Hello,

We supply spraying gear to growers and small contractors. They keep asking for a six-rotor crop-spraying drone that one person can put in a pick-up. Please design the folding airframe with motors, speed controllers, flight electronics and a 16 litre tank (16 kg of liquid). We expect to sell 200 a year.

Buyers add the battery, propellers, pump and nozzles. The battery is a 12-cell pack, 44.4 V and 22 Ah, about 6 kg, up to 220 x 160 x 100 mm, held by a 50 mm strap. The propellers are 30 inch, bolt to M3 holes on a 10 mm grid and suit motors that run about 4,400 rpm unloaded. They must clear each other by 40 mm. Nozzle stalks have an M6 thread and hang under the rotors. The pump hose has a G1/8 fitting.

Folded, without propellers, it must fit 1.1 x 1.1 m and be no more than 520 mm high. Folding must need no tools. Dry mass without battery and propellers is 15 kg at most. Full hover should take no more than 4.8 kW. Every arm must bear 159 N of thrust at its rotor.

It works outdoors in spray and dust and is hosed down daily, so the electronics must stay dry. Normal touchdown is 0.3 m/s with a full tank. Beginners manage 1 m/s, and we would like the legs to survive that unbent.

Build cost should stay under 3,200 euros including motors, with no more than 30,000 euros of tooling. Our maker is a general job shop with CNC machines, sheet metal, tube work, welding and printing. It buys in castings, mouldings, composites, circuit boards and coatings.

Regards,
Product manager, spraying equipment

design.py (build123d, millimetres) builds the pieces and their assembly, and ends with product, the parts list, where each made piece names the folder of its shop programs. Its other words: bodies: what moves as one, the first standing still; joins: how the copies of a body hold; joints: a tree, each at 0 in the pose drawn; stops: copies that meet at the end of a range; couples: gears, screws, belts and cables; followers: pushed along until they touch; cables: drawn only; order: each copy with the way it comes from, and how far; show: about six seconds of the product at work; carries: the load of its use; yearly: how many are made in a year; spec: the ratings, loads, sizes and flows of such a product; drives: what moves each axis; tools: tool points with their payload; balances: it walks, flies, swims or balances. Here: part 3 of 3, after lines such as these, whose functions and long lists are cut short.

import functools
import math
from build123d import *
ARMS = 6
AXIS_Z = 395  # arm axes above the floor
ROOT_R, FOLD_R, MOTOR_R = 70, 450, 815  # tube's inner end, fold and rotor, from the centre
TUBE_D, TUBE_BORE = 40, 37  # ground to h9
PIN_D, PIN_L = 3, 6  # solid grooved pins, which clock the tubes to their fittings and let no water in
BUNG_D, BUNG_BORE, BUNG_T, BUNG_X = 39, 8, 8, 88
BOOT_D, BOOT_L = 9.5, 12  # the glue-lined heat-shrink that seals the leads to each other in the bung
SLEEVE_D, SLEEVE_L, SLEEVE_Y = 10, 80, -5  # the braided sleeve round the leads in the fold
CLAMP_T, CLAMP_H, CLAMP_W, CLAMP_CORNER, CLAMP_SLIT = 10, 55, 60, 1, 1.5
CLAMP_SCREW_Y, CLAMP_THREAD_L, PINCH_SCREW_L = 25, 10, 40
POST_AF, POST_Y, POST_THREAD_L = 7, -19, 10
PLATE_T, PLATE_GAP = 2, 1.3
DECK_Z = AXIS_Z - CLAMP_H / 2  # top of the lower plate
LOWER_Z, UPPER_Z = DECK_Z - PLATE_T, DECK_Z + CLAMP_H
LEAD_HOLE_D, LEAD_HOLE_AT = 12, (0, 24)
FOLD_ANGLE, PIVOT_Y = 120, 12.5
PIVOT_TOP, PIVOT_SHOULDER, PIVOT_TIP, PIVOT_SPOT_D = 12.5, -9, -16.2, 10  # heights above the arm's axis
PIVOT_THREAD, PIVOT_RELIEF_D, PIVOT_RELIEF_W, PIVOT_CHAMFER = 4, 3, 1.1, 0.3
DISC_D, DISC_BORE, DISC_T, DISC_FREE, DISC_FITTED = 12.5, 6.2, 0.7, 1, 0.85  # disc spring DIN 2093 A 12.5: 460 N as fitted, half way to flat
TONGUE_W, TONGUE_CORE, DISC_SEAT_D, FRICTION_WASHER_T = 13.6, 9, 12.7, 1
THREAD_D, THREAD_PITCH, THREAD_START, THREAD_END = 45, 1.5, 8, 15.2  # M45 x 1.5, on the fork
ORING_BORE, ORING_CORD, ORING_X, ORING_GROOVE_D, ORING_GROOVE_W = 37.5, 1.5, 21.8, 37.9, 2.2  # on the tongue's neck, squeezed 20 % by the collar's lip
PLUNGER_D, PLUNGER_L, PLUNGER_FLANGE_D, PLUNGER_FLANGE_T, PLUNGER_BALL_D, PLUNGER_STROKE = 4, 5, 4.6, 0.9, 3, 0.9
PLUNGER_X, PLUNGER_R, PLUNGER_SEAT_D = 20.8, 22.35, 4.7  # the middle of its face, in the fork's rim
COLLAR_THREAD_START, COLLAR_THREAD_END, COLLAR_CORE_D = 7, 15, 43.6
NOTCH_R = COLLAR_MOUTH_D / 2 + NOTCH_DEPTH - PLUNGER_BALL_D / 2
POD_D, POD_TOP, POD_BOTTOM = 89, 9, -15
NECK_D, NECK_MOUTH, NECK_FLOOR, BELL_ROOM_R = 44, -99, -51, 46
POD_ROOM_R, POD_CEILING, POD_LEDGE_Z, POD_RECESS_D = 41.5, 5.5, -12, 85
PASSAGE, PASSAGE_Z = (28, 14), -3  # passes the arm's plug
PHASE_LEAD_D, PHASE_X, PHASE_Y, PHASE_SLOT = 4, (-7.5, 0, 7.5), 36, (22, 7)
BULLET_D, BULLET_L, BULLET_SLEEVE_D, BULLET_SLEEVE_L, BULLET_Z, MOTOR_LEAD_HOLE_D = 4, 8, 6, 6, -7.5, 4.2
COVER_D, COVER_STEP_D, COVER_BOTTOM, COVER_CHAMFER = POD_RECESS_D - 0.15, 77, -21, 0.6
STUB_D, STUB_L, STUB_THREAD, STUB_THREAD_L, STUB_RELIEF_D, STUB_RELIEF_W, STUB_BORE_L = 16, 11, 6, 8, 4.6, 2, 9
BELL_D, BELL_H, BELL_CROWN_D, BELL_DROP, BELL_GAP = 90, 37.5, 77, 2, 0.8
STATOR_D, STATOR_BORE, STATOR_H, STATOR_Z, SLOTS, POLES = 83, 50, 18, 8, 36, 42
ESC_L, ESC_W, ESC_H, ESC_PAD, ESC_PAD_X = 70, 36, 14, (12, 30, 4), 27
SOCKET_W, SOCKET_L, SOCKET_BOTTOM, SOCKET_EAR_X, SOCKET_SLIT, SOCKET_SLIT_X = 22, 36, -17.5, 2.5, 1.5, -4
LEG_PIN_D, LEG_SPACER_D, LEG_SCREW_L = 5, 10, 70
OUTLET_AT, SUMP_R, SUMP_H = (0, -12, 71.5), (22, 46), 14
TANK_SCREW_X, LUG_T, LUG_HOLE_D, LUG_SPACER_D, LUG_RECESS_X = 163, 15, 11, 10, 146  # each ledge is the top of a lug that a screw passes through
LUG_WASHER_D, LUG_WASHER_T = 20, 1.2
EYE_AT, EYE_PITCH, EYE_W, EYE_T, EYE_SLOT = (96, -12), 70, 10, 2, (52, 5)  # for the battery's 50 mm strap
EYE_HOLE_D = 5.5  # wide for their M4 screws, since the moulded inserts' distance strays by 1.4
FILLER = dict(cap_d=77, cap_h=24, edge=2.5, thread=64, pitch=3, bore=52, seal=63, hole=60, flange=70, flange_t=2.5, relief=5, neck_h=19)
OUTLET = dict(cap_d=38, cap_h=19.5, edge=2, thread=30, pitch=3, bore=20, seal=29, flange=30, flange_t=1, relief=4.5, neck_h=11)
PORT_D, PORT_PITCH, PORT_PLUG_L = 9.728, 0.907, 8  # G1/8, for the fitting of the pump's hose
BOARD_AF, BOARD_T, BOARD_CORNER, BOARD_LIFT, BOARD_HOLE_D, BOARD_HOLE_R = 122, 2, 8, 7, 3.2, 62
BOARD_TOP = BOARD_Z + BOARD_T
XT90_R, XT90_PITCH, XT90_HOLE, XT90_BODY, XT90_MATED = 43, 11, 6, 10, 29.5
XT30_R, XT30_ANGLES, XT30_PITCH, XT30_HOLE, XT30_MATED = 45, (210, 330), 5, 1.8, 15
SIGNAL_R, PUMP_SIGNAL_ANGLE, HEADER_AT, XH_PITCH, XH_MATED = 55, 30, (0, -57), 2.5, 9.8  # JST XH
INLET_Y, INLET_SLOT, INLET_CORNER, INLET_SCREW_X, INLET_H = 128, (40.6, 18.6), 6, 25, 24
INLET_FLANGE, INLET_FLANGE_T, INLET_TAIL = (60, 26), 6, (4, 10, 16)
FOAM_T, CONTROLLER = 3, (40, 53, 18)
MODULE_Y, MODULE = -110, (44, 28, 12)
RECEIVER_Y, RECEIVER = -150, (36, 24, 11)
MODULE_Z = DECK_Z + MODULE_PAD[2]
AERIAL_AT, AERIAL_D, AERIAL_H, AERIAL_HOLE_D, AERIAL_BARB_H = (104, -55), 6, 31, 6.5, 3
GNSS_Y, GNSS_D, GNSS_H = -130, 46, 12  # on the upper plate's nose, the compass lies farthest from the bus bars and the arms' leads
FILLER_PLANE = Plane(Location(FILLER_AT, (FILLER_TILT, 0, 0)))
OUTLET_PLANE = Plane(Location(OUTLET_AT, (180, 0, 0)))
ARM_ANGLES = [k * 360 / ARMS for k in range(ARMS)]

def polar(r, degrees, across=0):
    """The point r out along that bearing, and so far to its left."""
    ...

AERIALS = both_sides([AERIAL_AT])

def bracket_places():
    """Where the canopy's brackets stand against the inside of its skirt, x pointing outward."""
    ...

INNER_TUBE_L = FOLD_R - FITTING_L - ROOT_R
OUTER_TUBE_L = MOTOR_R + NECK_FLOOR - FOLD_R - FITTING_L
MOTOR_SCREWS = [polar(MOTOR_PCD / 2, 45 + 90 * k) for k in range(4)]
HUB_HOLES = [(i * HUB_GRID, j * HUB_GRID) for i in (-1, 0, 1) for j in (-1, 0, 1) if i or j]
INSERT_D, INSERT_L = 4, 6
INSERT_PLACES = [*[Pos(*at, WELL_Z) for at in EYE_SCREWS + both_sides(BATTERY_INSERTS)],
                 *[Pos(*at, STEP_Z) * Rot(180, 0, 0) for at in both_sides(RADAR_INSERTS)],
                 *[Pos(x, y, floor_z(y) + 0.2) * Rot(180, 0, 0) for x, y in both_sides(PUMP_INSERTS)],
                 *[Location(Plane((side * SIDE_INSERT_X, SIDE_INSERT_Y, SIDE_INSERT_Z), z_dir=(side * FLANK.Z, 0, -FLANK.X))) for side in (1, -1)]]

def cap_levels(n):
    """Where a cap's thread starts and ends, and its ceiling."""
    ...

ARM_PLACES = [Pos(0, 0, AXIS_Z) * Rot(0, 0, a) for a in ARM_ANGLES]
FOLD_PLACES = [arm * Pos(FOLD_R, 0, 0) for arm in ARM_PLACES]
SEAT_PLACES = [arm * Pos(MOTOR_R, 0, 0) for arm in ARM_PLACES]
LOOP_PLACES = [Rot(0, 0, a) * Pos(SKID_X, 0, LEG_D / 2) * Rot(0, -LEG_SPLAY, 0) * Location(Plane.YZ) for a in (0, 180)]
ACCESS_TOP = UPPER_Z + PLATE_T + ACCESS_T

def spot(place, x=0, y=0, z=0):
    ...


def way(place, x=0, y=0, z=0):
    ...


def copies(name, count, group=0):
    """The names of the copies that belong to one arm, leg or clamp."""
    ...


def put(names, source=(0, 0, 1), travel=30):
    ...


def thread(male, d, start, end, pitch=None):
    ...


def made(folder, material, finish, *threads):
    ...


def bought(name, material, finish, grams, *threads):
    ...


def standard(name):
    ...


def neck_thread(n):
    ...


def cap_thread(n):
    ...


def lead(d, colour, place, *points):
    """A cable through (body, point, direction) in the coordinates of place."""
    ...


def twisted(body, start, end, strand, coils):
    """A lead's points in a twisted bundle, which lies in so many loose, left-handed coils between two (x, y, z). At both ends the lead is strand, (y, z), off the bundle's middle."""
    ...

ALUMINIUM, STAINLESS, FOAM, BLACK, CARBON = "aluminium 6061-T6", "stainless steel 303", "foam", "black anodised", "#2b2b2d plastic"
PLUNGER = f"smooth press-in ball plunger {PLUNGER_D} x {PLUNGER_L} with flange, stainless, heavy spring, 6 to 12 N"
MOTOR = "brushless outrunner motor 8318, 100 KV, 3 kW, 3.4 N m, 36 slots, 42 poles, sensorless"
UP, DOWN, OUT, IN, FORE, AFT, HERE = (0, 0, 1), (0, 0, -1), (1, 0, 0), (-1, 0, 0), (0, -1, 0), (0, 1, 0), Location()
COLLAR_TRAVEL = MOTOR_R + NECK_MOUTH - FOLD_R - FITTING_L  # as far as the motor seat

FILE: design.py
COLLAR_PARKED, COLLAR_TURNS = (360 * run / THREAD_PITCH for run in (60, COLLAR_TRAVEL))  # it leaves its thread after six turns and then slides; the slide is counted as turns
ROTOR_RPM, BATTERY_VOLTS, HOVER_WATTS = 4400, 44.4, 4800
RATED_AMPS, PEAK_AMPS = 36, 68  # of a motor, at its rated and its peak torque
BALL_RANGE = [round(PLUNGER_R + out - PLUNGER_BALL_D / 2 - NOTCH_R, 2) for out in (0, PLUNGER_STROKE)]  # from flush to right out
PLUG_OUT = 360 * math.ceil(PORT_PLUG_L / PORT_PITCH)

pieces = {
    "Lower plate": made("lower_plate", ALUMINIUM, BLACK),
    "Upper plate": made("upper_plate", ALUMINIUM, BLACK),
    "Access plate": made("access_plate", ALUMINIUM, BLACK),
    "Root clamp": made("root_clamp", ALUMINIUM, BLACK),
    "Canopy": made("canopy", "ASA", "#303032 plastic"),
    "Canopy bracket": made("canopy_bracket", ALUMINIUM, BLACK),
    "Rim seal": made("rim_seal", FOAM, "black foam"),
    "Arm gasket": made("arm_gasket", FOAM, "black foam"),
    "Arm bung": made("arm_bung", FOAM, "black foam"),
    "Fold fork": made("fold_fork", ALUMINIUM, BLACK, thread(True, THREAD_D, (-THREAD_START, 0, 0), (-THREAD_END, 0, 0), THREAD_PITCH),
                      thread(False, PIVOT_THREAD, (0, PIVOT_Y, PIVOT_SHOULDER), (0, PIVOT_Y, PIVOT_TIP))),
    "Pivot screw, thread lock": made("pivot_screw", STAINLESS, "stainless steel", thread(True, PIVOT_THREAD, (0, 0, PIVOT_SHOULDER - PIVOT_RELIEF_W), (0, 0, PIVOT_TIP))),
    "Fold tongue": made("fold_tongue", ALUMINIUM, BLACK),
    "Collar": made("collar", ALUMINIUM, "aluminium", thread(False, THREAD_D, (0, 0, COLLAR_THREAD_START), (0, 0, COLLAR_THREAD_END), THREAD_PITCH)),
    "Motor seat": made("motor_seat", ALUMINIUM, "dark grey anodised"),
    "Seat cover": made("seat_cover", ALUMINIUM, "dark grey anodised", thread(False, STUB_THREAD, (0, 0, COVER_BOTTOM), (0, 0, POD_LEDGE_Z))),
    "Nozzle stub": made("nozzle_stub", ALUMINIUM, BLACK, thread(True, STUB_THREAD, (0, 0, STUB_RELIEF_W), (0, 0, STUB_THREAD_L))),
    "Landing loop": made("landing_loop", ALUMINIUM, "black paint"),
    "Crossbar": made("crossbar", ALUMINIUM, "black paint"),
    "Leg bracket": made("leg_bracket", ALUMINIUM, BLACK),
    "Tank": made("tank", "HDPE", "white plastic"),
    "Tank saddle": made("tank_saddle", ALUMINIUM, BLACK),
    "Tank strap": made("tank_strap", ALUMINIUM, BLACK),
    "Filler neck": made("filler_neck", "HDPE", "white plastic", neck_thread(FILLER)),
    "Filler cap": made("filler_cap", "PP", "black plastic", cap_thread(FILLER)),
    "Outlet cap": made("outlet_cap", "PP", "black plastic", thread(False, PORT_D, (0, 0, cap_levels(OUTLET)[2]), (0, 0, OUTLET["cap_h"]), PORT_PITCH)),
    "Filler seal": made("filler_seal", "rubber EPDM", "black rubber"),
    "Outlet seal": made("outlet_seal", "rubber EPDM", "black rubber"),
    "Distribution board": made("distribution_board", "FR4", "black plastic"),
    "Bus bar": made("bus_bar", "copper", "black rubber"),

    "Inner tube": bought(f"roll-wrapped carbon fibre tube {TUBE_D} x {TUBE_BORE} x {INNER_TUBE_L}, 3K twill, ground to h9, drilled", "carbon fibre", CARBON, 100),

    "Outer tube": bought(f"roll-wrapped carbon fibre tube {TUBE_D} x {TUBE_BORE} x {OUTER_TUBE_L}, 3K twill, ground to h9, drilled", "carbon fibre", CARBON, 82),
    "Motor base": bought(MOTOR, "aluminium 6061", BLACK, 80, *[thread(False, 4, (*at, 0), (*at, STATOR_Z)) for at in MOTOR_SCREWS]),
    "Motor stator": bought(MOTOR, "silicon steel", "steel", 265),
    "Motor winding": bought(MOTOR, "copper", "copper", 130),
    "Motor bearing outer ring": bought(MOTOR, "bearing steel", "steel", 7),
    "Motor bearing inner ring": bought(MOTOR, "bearing steel", "steel", 4),
    "Motor shaft": bought(MOTOR, "steel", "blackened steel", 33),
    "Motor magnets": bought(MOTOR, "neodymium magnets on a steel ring", "nickel", 63),
    "Motor bell": bought(MOTOR, "aluminium 6061", BLACK, 95, *[thread(False, 3, (*at, BELL_H), (*at, BELL_H - 5.5)) for at in HUB_HOLES]),
    "Speed controller": bought("brushless speed controller ESC 80 A, 120 A peak, 6 to 14 cells, field-oriented, potted, without case", "potted electronics on aluminium", "black plastic", 75),
    "Pressure pad": bought("double-sided foam pad 12 x 30 x 4", "foam", "grey foam", 0.2),
    "Thermal pad": bought("thermal pad 68 x 34 x 1, 3 W/mK, self-adhesive", "silicone", "grey rubber", 5),
    "Phase plug": bought("bullet plug 4 mm, gold-plated, with insulating sleeve, 70 A", "PA6 with brass contacts", "black plastic", 1.2),
    "Flight controller": bought("flight controller for spraying drones, 5 V 3 W, with inertial unit and barometer", "aluminium case", BLACK, 55),
    "Controller pad": bought("double-sided foam damping pad 36 x 49 x 3", "foam", "grey foam", 1),
    "Module pad": bought("double-sided closed-cell foam pad 32 x 20 x 6", "foam", "grey foam", 0.6),
    "Power module": bought("power module, 11 to 60 V in, 5 V 3 A out, with voltage sensing and fuse", "aluminium case", BLACK, 27),
    "Radio receiver": bought("radio receiver 2.4 GHz, S.BUS, 5 V 0.5 W", "ABS", "black plastic", 14),
    "Aerial": bought("stub aerial 2.4 GHz with a sealing snap-in foot for a 6.5 mm hole and a coaxial lead", "TPE", "black rubber", 2),
    "Satellite receiver": bought("GNSS receiver with compass, 5 V 0.5 W", "ABS", "white plastic", 25),
    "Battery socket": bought("anti-spark panel socket with flange gasket, 2 poles, 250 A, 500 A peak, 80 V, IP67", "PA6 with copper contacts", "black plastic", 70,
                             *[thread(False, 3, (side * INLET_SCREW_X, 0, 0), (side * INLET_SCREW_X, 0, INLET_FLANGE_T)) for side in (1, -1)]),
    "Arm fuse": bought("surface-mount board fuse 80 A, 75 V DC, 12 x 10 x 5", "FR4 with copper contacts", "white plastic", 2),
    "Arm socket": bought("XT90 board socket, 90 A", "PA6 with brass contacts", "yellow plastic", 7),
    "Arm plug": bought("XT90 cable plug, 90 A", "PA6 with brass contacts", "yellow plastic", 7),
    "Auxiliary socket": bought("XT30 board socket, 30 A", "PA6 with brass contacts", "yellow plastic", 1),
    "Auxiliary plug": bought("XT30 cable plug, 30 A", "PA6 with brass contacts", "yellow plastic", 1),
    "Signal socket": bought("JST XH board socket, 3 poles", "PA6", "white plastic", 0.3),
    "Signal plug": bought("JST XH cable plug, 3 poles", "PA6", "white plastic", 0.3),
    "Controller socket": bought("JST XH board socket, 9 poles", "PA6", "white plastic", 0.7),
    "Controller plug": bought("JST XH cable plug, 9 poles", "PA6", "white plastic", 0.7),
    "Strainer": bought("tank strainer basket 56 x 20, 50 mesh", "PP", "white plastic", 5),
    "Vent valve": bought("duckbill vent valve for a 4 mm hole", "rubber EPDM", "grey rubber", 0.3),
    "Lead bush": bought("slit oval cable grommet for a 28 x 14 slot, bore 10", "rubber EPDM", "black rubber", 4),
    "Lead grommet": bought("rubber grommet for a 12 mm hole, 12 x 8, 1.5 mm panel", "rubber EPDM", "black rubber", 0.9),
    "Pump lead grommet": bought("blind rubber grommet for a 12 mm hole, 12 x 8, 2 mm panel", "rubber EPDM", "black rubber", 1),
    "Outlet plug": bought("taper screw plug DIN906 R1/8, stainless, hexagon socket 5, with PTFE tape", "stainless steel 316", "blackened steel", 3.6, thread(True, PORT_D, (0, 0, 0), (0, 0, -PORT_PLUG_L), PORT_PITCH)),
    "Battery strap eye": bought(f"footman loop for a 50 mm strap, holes {EYE_HOLE_D} wide and {EYE_PITCH} apart, stainless", "stainless steel 316", "stainless steel", 13),
    "Leg spacer": bought(f"aluminium round spacer M4 x {CLAMP_H}, plain, outside {LEG_SPACER_D}, anodised", "aluminium", BLACK, 9.5),
    "Lug spacer": bought(f"aluminium round spacer M5 x {LUG_T}, plain, outside {LUG_SPACER_D}, anodised", "aluminium", BLACK, 2.3),
    "Lug washer": bought(f"large or penny washer M5, {LUG_WASHER_D} x {LUG_WASHER_T}, stainless", "stainless steel A2", "blackened steel", 2.8),
    "Root bush": bought(f"open tube end bush for a {TUBE_BORE} mm bore, nylon", "PA6", "black plastic", 1.3),
    "Limit post": bought(f"hexagon standoff M4 x {CLAMP_H}, female-female, 7 across flats, aluminium", "aluminium", BLACK, 6,
                         thread(False, 4, (0, 0, 0), (0, 0, POST_THREAD_L)), thread(False, 4, (0, 0, CLAMP_H), (0, 0, CLAMP_H - POST_THREAD_L))),
    "Collar plunger": bought(PLUNGER, "stainless steel 303", "stainless steel", 0.25),
    "Collar plunger ball": bought(PLUNGER, "stainless steel 420, hardened", "stainless steel", 0.11),
    **{name: bought(f"grooved pin DIN 1471 {PIN_D} x {PIN_L}, stainless", "stainless steel 303", "blackened steel", 0.3) for name in ("Fitting pin", "Seat pin")},
    "Leg pin": bought(f"grooved pin DIN 1473 {LEG_PIN_D} x {SOCKET_W}, stainless", "stainless steel 303", "blackened steel", 3.4),
    "Pivot disc spring": bought(f"disc spring DIN 2093 A, {DISC_D} x {DISC_BORE} x {DISC_T}, 660 N, stainless", "stainless spring steel 301", "stainless steel", 0.51) | {"flexible": True},
    "Board spacer": bought(f"round spacer M3 x {BOARD_LIFT}, plain, outside 6, nylon", "PA6", "white plastic", 0.2),
    "Pivot washer": bought(f"friction washer M6, {DISC_D} x {FRICTION_WASHER_T}, phenolic laminate", "phenolic laminate", "brown plastic", 0.1),
    "Collar O-ring": {"bought": f"ORING {ORING_BORE}x{ORING_CORD}", "material": "rubber NBR"},
    "Accessory insert": {"bought": f"INSERT M{INSERT_D}x{INSERT_L}"},
    "Board nut": standard("ISO10511 M3"),
    # Every screw into metal goes in with medium thread lock
    "Pinch screw": standard(f"ISO4762 M5x{PINCH_SCREW_L}"),
    **{name: standard("ISO4762 M3x12") for name in ("Neck screw", "Cover screw")},
    **{name: standard("ISO4762 M3x10") for name in ("Leg pinch screw", "Strap screw")},
    "Leg bracket screw": standard(f"ISO4762 M4x{LEG_SCREW_L}"),
    "Tank screw, thread lock": standard("ISO7380 M5x25"),
    "Strap eye screw": standard("ISO7380 M4x8"),
    **{name: standard("ISO7380 M5x10") for name in ("Lower plate screw", "Upper plate screw")},
    **{name: standard("ISO7380 M4x10") for name in ("Post screw", "Access plate screw", "Motor screw, thread lock")},
    "Board screw": standard("ISO7380 M3x16"),
    "Retaining screw": standard("ISO7380 M3x12"),
    **{name: standard("ISO7380 M3x8") for name in ("Canopy screw", "Battery socket screw")},
}

bodies = {"frame": ["Lower plate-1"], "filler cap": ["Filler cap-1", "Filler seal-1"], "outlet cap": ["Outlet cap-1", "Outlet seal-1"], "outlet plug": ["Outlet plug-1"]}
joints, couples, followers, stops, drives, joins, cables, arm_groups, arm_steps = [], [], [], [], [], [], [], [], []
for k, (arm, fold, seat_place) in enumerate(zip(ARM_PLACES, FOLD_PLACES, SEAT_PLACES)):
    n, outward, aside = k + 1, way(arm, 1), way(arm, 0, 1)
    inward, limb = way(arm, -1), f"arm {k + 1}"
    fixed = [f"Motor base-{n}", f"Motor stator-{n}", f"Motor winding-{n}", *copies("Motor bearing outer ring", 2, k)]
    turning = [f"Motor bell-{n}", f"Motor magnets-{n}", f"Motor shaft-{n}", *copies("Motor bearing inner ring", 2, k)]
    inner_pin, outer_pin = copies("Fitting pin", 2, k)
    stub, pads, discs, washers = ["Nozzle stub-1"] if k == 0 else [], copies("Pressure pad", 2, k), copies("Pivot disc spring", 4, k), copies("Pivot washer", 2, k)
    plungers = list(zip(copies("Collar plunger", 2, k), copies("Collar plunger ball", 2, k), (UP, DOWN)))
    bodies[limb] = [*[f"{name}-{n}" for name in ("Outer tube", "Fold tongue", "Motor seat", "Lead bush", "Seat pin", "Seat cover", "Speed controller", "Thermal pad", "Collar O-ring")], outer_pin, *fixed, *stub, *pads,
                    *discs, *copies("Phase plug", 3, k), *copies("Neck screw", 4, k), *copies("Cover screw", 4, k), *copies("Motor screw, thread lock", 4, k)]
    bodies[f"collar {n}"], bodies[f"rotor {n}"] = [f"Collar-{n}"], turning
    joints += [
        {"name": f"fold {n}", "type": "hinge", "on": "frame", "moves": limb, "at": spot(fold, 0, PIVOT_Y), "axis": UP, "range": [0, FOLD_ANGLE], "after": {f"collar {n}.turn": COLLAR_PARKED},
         "holds_by": [washers[0], discs[1]]},  # the disc springs give 0.9 N m of friction, which keeps a folded arm where it is put
        {"name": f"collar {n}", "type": "turn-slide", "on": limb, "moves": f"collar {n}", "at": spot(fold), "axis": outward, "range": {"slide": [0, COLLAR_TRAVEL], "turn": [0, COLLAR_TURNS]},
         "holds_by": [plungers[0][1], f"Collar-{n}"]},
        {"name": f"rotor {n}", "type": "hinge", "on": limb, "moves": f"rotor {n}", "at": spot(seat_place, 0, 0, POD_TOP + BELL_H / 2), "axis": UP}]
    for (plunger, ball, axis), name in zip(plungers, (f"upper detent {n}", f"lower detent {n}")):
        bodies[name] = [ball]
        joints.append({"name": name, "type": "slide", "on": "frame", "moves": name, "at": spot(fold, -PLUNGER_X, 0, axis[2] * NOTCH_R), "axis": axis, "range": BALL_RANGE})
        followers.append({"joint": name, "between": [ball, f"Collar-{n}"], "toward": 1})
        joins.append([plunger, f"Fold fork-{n}", "press"])
    couples.append({"follows": f"collar {n}.slide", "drive": f"collar {n}.turn", "ratio": THREAD_PITCH / 360, "between": [f"Collar-{n}", f"Fold fork-{n}"]})  # it rides on the outer arm and screws onto the fork
    stops += [{"joint": f"fold {n}", "at": angle, "between": [f"Fold tongue-{n}", f"Fold fork-{n}"]} for angle in (0, FOLD_ANGLE)]
    stops += [{"joint": f"collar {n}.slide", "at": at, "between": [f"Collar-{n}", f"{name}-{n}"]} for at, name in ((0, "Fold tongue"), (COLLAR_TRAVEL, "Motor seat"))]
    drives.append({"joint": f"rotor {n}", "by": [f"Motor stator-{n}", f"Motor magnets-{n}"], "rated": 3.4, "peak": 6.5, "speed": ROTOR_RPM * 6, "brake": False})
    joins += [[f"Fold fork-{n}", f"Inner tube-{n}", "glue"], [f"Fold tongue-{n}", f"Outer tube-{n}", "glue"], [f"Motor seat-{n}", f"Outer tube-{n}", "clamp"], [f"Lead bush-{n}", f"Motor seat-{n}", "snap"],
              [f"Root bush-{n}", f"Inner tube-{n}", "glue"], [f"Arm bung-{n}", f"Inner tube-{n}", "press"], [inner_pin, f"Fold fork-{n}", "press"], [outer_pin, f"Fold tongue-{n}", "press"],
              [f"Seat pin-{n}", f"Motor seat-{n}", "press"], *[[name, f"Speed controller-{n}", "press"] for name in copies("Phase plug", 3, k)],
              *[[name, other, "glue"] for name in pads for other in (f"Motor seat-{n}", f"Speed controller-{n}")], [f"Thermal pad-{n}", f"Seat cover-{n}", "glue"],
              [f"Root clamp-{n}", f"Inner tube-{n}", "clamp"], [f"Arm gasket-{n}", f"Inner tube-{n}", "press"],
              [f"Arm fuse-{n}", "Distribution board-1", "solder"], [f"Arm socket-{n}", "Distribution board-1", "solder"], [f"Signal socket-{n}", "Distribution board-1", "solder"],
              [f"Arm plug-{n}", f"Arm socket-{n}", "press"], [f"Signal plug-{n}", f"Signal socket-{n}", "press"]]
    arm_groups += [
        {"group": f"power unit {n}", "steps": [
            put(f"Motor seat-{n}"), put(fixed + turning), put(pads + copies("Motor screw, thread lock", 4, k), DOWN), put(f"Speed controller-{n}", DOWN),
            *[{"put": [name], "path": [[v * (BULLET_L + 1) for v in aside], [0, 0, -20]]} for name in copies("Phase plug", 3, k)], put(f"Lead bush-{n}", inward, 70),
            {"group": f"cover {n}", "steps": [put(f"Seat cover-{n}"), put(f"Thermal pad-{n}"), *[put(name, DOWN) for name in stub]]},
            put(f"@cover {n}", DOWN), put(copies("Cover screw", 4, k), DOWN)]},
        {"group": f"outer arm {n}", "steps": [  # grease keeps the discs and washers in the tongue's seats
            put(f"Fold tongue-{n}"), put(f"Collar O-ring-{n}", outward, 45), put(f"Outer tube-{n}", outward, 45), put(outer_pin),
            *[put(name, UP) for name in (*discs[:2], washers[0])], *[put(name, DOWN) for name in (*discs[2:], washers[1])]]},
        {"group": limb, "steps": [
            put(f"Inner tube-{n}"), put(f"Arm gasket-{n}", inward, 120), put(f"Fold fork-{n}", outward, 45), put(inner_pin),
            *[put([plunger, ball], axis) for plunger, ball, axis in plungers], put(f"@outer arm {n}", outward), put(f"Pivot screw, thread lock-{n}", UP, 45),
            put(f"Collar-{n}", outward, 350), put(f"@power unit {n}", outward, 60), put([f"Seat pin-{n}", *copies("Neck screw", 4, k)]), put(f"Arm bung-{n}", inward), put(f"Root bush-{n}", inward)]}]
    arm_steps.append(put(f"@{limb}", outward, 120))

    # From the board through the fold's window to the speed controller. The fold draws 37 mm, which the coils in both tubes give.
    # The leads come with their plugs on, which pass the seat's passage, both windows and the root bush. Their stiff sleeve slides in the windows and can't bulge between the faces.
    # They are twisted from their plugs on, so that their fields cancel: the compass is left with under 1 microtesla in hover, a heading error of 2 degrees.
    plug_top, signal_top, half = BOARD_TOP + XT90_MATED - AXIS_Z, BOARD_TOP + XH_MATED - AXIS_Z, SLEEVE_L / 2
    boot_start, boot_end = (BUNG_X + (BUNG_T + side * BOOT_L) / 2 for side in (-1, 1))
    arm_leads = [(4, colour, (-side * 2.3, -1.3), [((XT90_R, side * XT90_PITCH / 2, plug_top), UP), ((XT90_R + 10 + side * 1.5, side * 3.5, plug_top + 11 + side), (1, -0.3 * side, 0.2)),
                                                   ((ROOT_R - 2 + side * 2, -side, plug_top + side), (1, -0.4 * side, -2.2))]) for colour, side in (("red", 1), ("black", -1))]
    arm_leads.append((2.5, "white", (0, 2.3), [((SIGNAL_R, 0, signal_top), UP), ((ROOT_R - 7, 6, 2), (1, 0.6, 0.5)), ((ROOT_R + 4, 5, 4.5), (1, -0.6, -0.1))]))
    for d, colour, (y, z), start in arm_leads:
        cables.append(lead(d, colour, arm, *[("frame", *point) for point in start], ("frame", (boot_start, y, z), OUT),
                           *twisted("frame", (boot_end, 0, 0), (FOLD_R - half, SLEEVE_Y, 0), (y, z), 2.5),
                           *twisted(limb, (FOLD_R + half, SLEEVE_Y, 0), (MOTOR_R + NECK_FLOOR - 8, 0, PASSAGE_Z), (y, z), 1.75), (limb, (MOTOR_R - ESC_L / 2, y, PASSAGE_Z + z), OUT)))
    cables.append(lead(BOOT_D, "black", arm, ("frame", (boot_start, 0, 0), OUT), ("frame", (boot_end, 0, 0), OUT)))
    cables.append(lead(SLEEVE_D, "black", fold, ("frame", (-half, SLEEVE_Y, 0), OUT), (limb, (half, SLEEVE_Y, 0), OUT)))
    plug_end = ESC_W / 2 + BULLET_SLEEVE_L
    cables += [lead(PHASE_LEAD_D, colour, seat_place, (limb, (x, plug_end, BULLET_Z), AFT), (limb, (x, PHASE_Y, BULLET_Z + PHASE_Y - plug_end), UP), (limb, (x, PHASE_Y, POD_TOP + STATOR_Z - 3), UP))
               for colour, x in zip(("blue", "yellow", "orange"), PHASE_X)]

for name, plane, n, neck in (("filler cap", FILLER_PLANE, FILLER, "Filler neck-1"), ("outlet cap", OUTLET_PLANE, OUTLET, "Tank-1")):
    turns = math.ceil((n["neck_h"] - cap_levels(n)[0]) / n["pitch"])
    joints.append({"name": name, "type": "screw", "on": "frame", "moves": name, "at": list(plane.origin), "axis": list(plane.z_dir), "pitch": n["pitch"], "range": [0, 360 * turns], "comes_out": True,
                   "holds_by": [bodies[name][1], neck]})
joints.append({"name": "outlet plug", "type": "screw", "on": "outlet cap", "moves": "outlet plug", "at": spot(Location(OUTLET_PLANE), z=OUTLET["cap_h"]), "axis": DOWN, "pitch": PORT_PITCH,
               "range": [0, PLUG_OUT], "comes_out": True})

# The leads inside the body
CONTROLLER_Z, CONTROLLER_Y = BOARD_TOP + FOAM_T + CONTROLLER[2] - 4, CONTROLLER[1] / 2 - 0.5
MODULE_END, MODULE_PORT_Z = MODULE_Y + MODULE[1] / 2 - 0.5, MODULE_Z + MODULE[2] - 4
cables += [lead(1.4, "grey", HERE, ("frame", (x, y, DECK_Z + AERIAL_BARB_H), UP), ("frame", (0.98 * x, y - 8, DECK_Z + 10), FORE), ("frame", (0.92 * x, -92, DECK_Z + 3), (-0.5 * x, -100, 0)),
                ("frame", (0.55 * x, -122, DECK_Z + 3), (-x, -60, 0)), ("frame", (math.copysign(RECEIVER[0] / 2, x), RECEIVER_Y, MODULE_Z + 6), (-x, 0, 0))) for x, y in AERIALS]
cables += [lead(2, colour, HERE, ("frame", (*polar(XT30_R + side * XT30_PITCH / 2, XT30_ANGLES[0]), BOARD_TOP + XT30_MATED), UP), ("frame", (-22, -20 + side * 1.5, 410), OUT), ("frame", (-5 + side * 1.2, -38, 410), FORE), ("frame", (-5 + side * 1.2, -64, 404), (0, -1, -1)),
                ("frame", (-5 + side * 1.2, -84, MODULE_PORT_Z + 3), (0, -1, -0.6)), ("frame", (-5 + side * 1.2, MODULE_END, MODULE_PORT_Z), FORE)) for colour, side in (("red", 1), ("black", -1))]
cables += [
    lead(3, "grey", HERE, ("frame", (*HEADER_AT, BOARD_TOP + XH_MATED), UP), ("frame", (0, -46, 397), AFT), ("frame", (0, -CONTROLLER_Y, CONTROLLER_Z), AFT)),
    lead(2.5, "black", HERE, ("frame", (5, MODULE_END, MODULE_PORT_Z), AFT), ("frame", (5, -58, 399), AFT), ("frame", (6, -CONTROLLER_Y, CONTROLLER_Z), AFT)),
    lead(2.5, "white", HERE, ("frame", (0, RECEIVER_Y + RECEIVER[1] / 2 - 0.5, MODULE_Z + RECEIVER[2] - 4), AFT), ("frame", (0, MODULE_Y - 8, 390), AFT), ("frame", (1, -62, 406), AFT), ("frame", (11, -CONTROLLER_Y, CONTROLLER_Z), AFT)),
    lead(3, "black", HERE, ("frame", (0, GNSS_Y + GNSS_D / 2, UPPER_Z + PLATE_T + 4), AFT), ("frame", (0, 10, 438), AFT), ("frame", (*LEAD_HOLE_AT, ACCESS_TOP), DOWN), ("frame", (0, 46, 403), DOWN), ("frame", (0, CONTROLLER_Y, CONTROLLER_Z), FORE))]

joins += [*[[f"Crossbar-{n}", f"Landing loop-{n}", "weld"] for n in (1, 2)],  # TIG
          *[[f"Leg bracket-{n + 1}", f"Landing loop-{n // 2 + 1}", "clamp"] for n in range(4)],
          *[[f"{half}-{n + 1}", f"Crossbar-{n // 2 + 1}", "clamp"] for n in range(4) for half in ("Tank saddle", "Tank strap")],
          *[[name, "Canopy-1", "glue"] for name in copies("Canopy bracket", 6)],
          *[[f"Leg pin-{n}", f"Leg bracket-{n}", "press"] for n in range(1, 5)],
          *[[name, "Tank-1", "press"] for name in copies("Accessory insert", len(INSERT_PLACES))],  # knurled, and melted in with a hot tip
          ["Filler neck-1", "Tank-1", "weld"],  # a spin weld; the tank is then tried for leaks under water
          ["Vent valve-1", "Tank-1", "snap"], ["Lead grommet-1", "Access plate-1", "snap"], ["Rim seal-1", "Lower plate-1", "glue"],
          *[[name, "Lower plate-1", "snap"] for name in ("Pump lead grommet-1", *copies("Aerial", 2))],
          *[[name, "Distribution board-1", "solder"] for name in ("Auxiliary socket-1", "Auxiliary socket-2", "Controller socket-1", f"Signal socket-{ARMS + 1}", *copies("Bus bar", 2))],
          *[[name, "Battery socket-1", "solder"] for name in copies("Bus bar", 2)],
          ["Auxiliary plug-1", "Auxiliary socket-1", "press"], ["Controller plug-1", "Controller socket-1", "press"],  # all plugs hold by their sprung contacts and pull out by hand
          # The electronic units stand on double-sided foam tape
          ["Controller pad-1", "Distribution board-1", "glue"], ["Flight controller-1", "Controller pad-1", "glue"],
          *[[pad, other, "glue"] for pad, unit in zip(copies("Module pad", 2), ("Power module-1", "Radio receiver-1")) for other in (unit, "Lower plate-1")],
          ["Satellite receiver-1", "Upper plate-1", "glue"]]

FILLER_UP = list(FILLER_PLANE.z_dir)
order = [
    *[{"group": f"landing gear {k + 1}", "steps": [
        put(f"Landing loop-{k + 1}"), put(f"Crossbar-{k + 1}", way(place, 0, -1), 40),
        put(f"Leg bracket-{2 * k + 1}", way(place, -1), 45), put(f"Leg bracket-{2 * k + 2}", way(place, 1), 45),
        put(copies("Leg pin", 2, k) + copies("Leg pinch screw", 4, k), OUT if k == 0 else IN)]} for k, place in enumerate(LOOP_PLACES)],
    {"group": "board", "steps": [  # a jig holds the battery socket to the board's holes while the bus bars are soldered; silicone then covers the joints
        put("Distribution board-1"), put([*copies("Arm socket", ARMS), *copies("Signal socket", ARMS + 1), *copies("Auxiliary socket", 2), "Controller socket-1", *copies("Bus bar", 2)]),
        put(copies("Arm fuse", ARMS), DOWN), put("Battery socket-1", DOWN, 50)]},
    *arm_groups,
    {"group": "tank", "steps": [
        put("Tank-1"), put("Filler neck-1", FILLER_UP), *[put(name, way(place, z=1)) for name, place in zip(copies("Accessory insert", len(INSERT_PLACES)), INSERT_PLACES)],
        put(["Vent valve-1", *copies("Battery strap eye", 2), *copies("Tank saddle", 4)]), put(copies("Strap eye screw", 4)),
        put(copies("Lug spacer", 4), DOWN), put(copies("Lug washer", 4), DOWN), put(copies("Tank screw, thread lock", 4), DOWN)]},
    {"group": "canopy", "steps": [put("Canopy-1"), *[put(name, way(place, -1), 15) for name, place in zip(copies("Canopy bracket", 6), bracket_places())]]},
    put("Lower plate-1"), put(["Rim seal-1", "Pump lead grommet-1", *copies("Root clamp", ARMS), *copies("Limit post", ARMS)]),
    put([*copies("Lower plate screw", 24), *copies("Post screw", ARMS), *copies("Aerial", 2)], DOWN),
    put(copies("Board spacer", 4)), put("@board", UP, 70), put(copies("Board screw", 4) + copies("Battery socket screw", 2), DOWN), put(copies("Board nut", 4)),
    put(["Controller pad-1", *copies("Module pad", 2)], UP, 70), put(["Flight controller-1", "Power module-1", "Radio receiver-1"], UP, 70), put(["Auxiliary plug-1", "Controller plug-1"], UP, 70),
    put(copies("Leg spacer", 8)), put("Upper plate-1"), put(copies("Upper plate screw", 12)),
    put("@landing gear 1", DOWN), put("@landing gear 2", DOWN), put(copies("Leg bracket screw", 8), UP, 75),
    *arm_steps, put(copies("Retaining screw", ARMS)), put(copies("Pinch screw", 12), UP, 45),
    *[{"put": [name], "path": [[0, 0, 22], [*polar(-14, a), 0], [0, 0, 50]]} for name, a in zip(copies("Signal plug", ARMS), ARM_ANGLES)], put(copies("Arm plug", ARMS), UP, 70),
    put("Access plate-1"), put(["Lead grommet-1", *copies("Access plate screw", ARMS)]), put("Satellite receiver-1"), put("@canopy", UP, 100), put(copies("Canopy screw", 6), DOWN),
    put("@tank", DOWN, 130), put(copies("Tank strap", 4)), put(copies("Strap screw", 8)),
    put("Strainer-1", FILLER_UP), put("Filler seal-1", FILLER_UP), put("Filler cap-1", FILLER_UP), put("Outlet seal-1", DOWN), put("Outlet cap-1", DOWN, 20) | {"lead": OUTLET["pitch"], "at": OUTLET_AT}, put("Outlet plug-1", DOWN, 20)]


def all_arms(joint, value):
    return {joint.format(k + 1): value for k in range(ARMS)}


product = {
    "name": "Hexacopter agricultural spraying drone frame",
    "yearly": 200,
    "pieces": pieces, "bodies": bodies, "joins": joins, "joints": joints, "couples": couples, "followers": followers, "stops": stops, "drives": drives, "order": order,
    # Rails and what they feed:
    #   44.4 V (50.4 V full) from the user's 12-cell pack: 110 A in hover, 214 A at the motors' rated torque, 408 A with all six at their peak.
    #     Battery socket (250 A, 500 A peak), two bus bars (6.7 A a square millimetre at rated torque), distribution board (laid out for 214 A lasting;
    #     408 A warms its narrowest copper about 2 K a second).
    #     As in any multirotor it has no main fuse, for one that blew would drop the aircraft.
    #   44.4 V for each arm, 18 A in hover, 36 A rated and 68 A at peak: 80 A fuse on the board, XT90, two 12 AWG silicone leads, speed controller with its current limit, three bullet plugs, motor.
    #   44.4 V, each behind a 5 A fuse on the board: one XT30 for the power module, one left free for the user's pump, whose leads leave by the blind grommet.
    #   5 V, 3 A, from the power module: flight controller, and through it the radio and satellite receivers. A coaxial lead runs to each aerial.
    #   Throttle pulses: flight controller, 9-pole lead, board, 3-pole lead in each arm, speed controller. The seventh signal socket is the pump's.
    #   There is no brake, encoder or stop button: the pilot disarms by radio and pulls the battery's plug.
    "cables": cables,
    "tools": [{"on": "Tank-1", "at": [0, -12, 150], "payload_kg": 16}],
    "balances": True,
    "carries": [{"on": ["Tank-1"], "newtons": 220}],  # the liquid and the battery
    "show": [
        {"move": {f"rotor {k + 1}": (-1) ** k * 1440 for k in range(ARMS)}, "seconds": 2, "steady": True},
        {"move": {**all_arms("collar {}.turn", COLLAR_PARKED), "filler cap": 1800}, "seconds": 1},
        {"move": all_arms("fold {}", FOLD_ANGLE), "seconds": 1.5},
        {"move": all_arms("fold {}", 0), "seconds": 1.5},
        {"move": {**all_arms("collar {}.turn", 0), "filler cap": 0}, "seconds": 1}],
    "spec": {"size": [1720, 1502, 465], "grams": 12000, "volts": BATTERY_VOLTS, "watts": HOVER_WATTS, "use": "outdoor, wet", "rpm": ROTOR_RPM,
             "loads": [{"on": "Motor base-1", "newtons": 159, "way": UP}],  # one rotor at full thrust
             "flows": [{"of": "water", "bar": 0, "in": spot(Location(FILLER_PLANE), z=FILLER["neck_h"] - 4), "out": spot(Location(OUTLET_PLANE), z=OUTLET["cap_h"] - 1),
                        "open": {"outlet plug": PLUG_OUT}, "shut": {"outlet plug": 0}, "bore": 8}]},
}
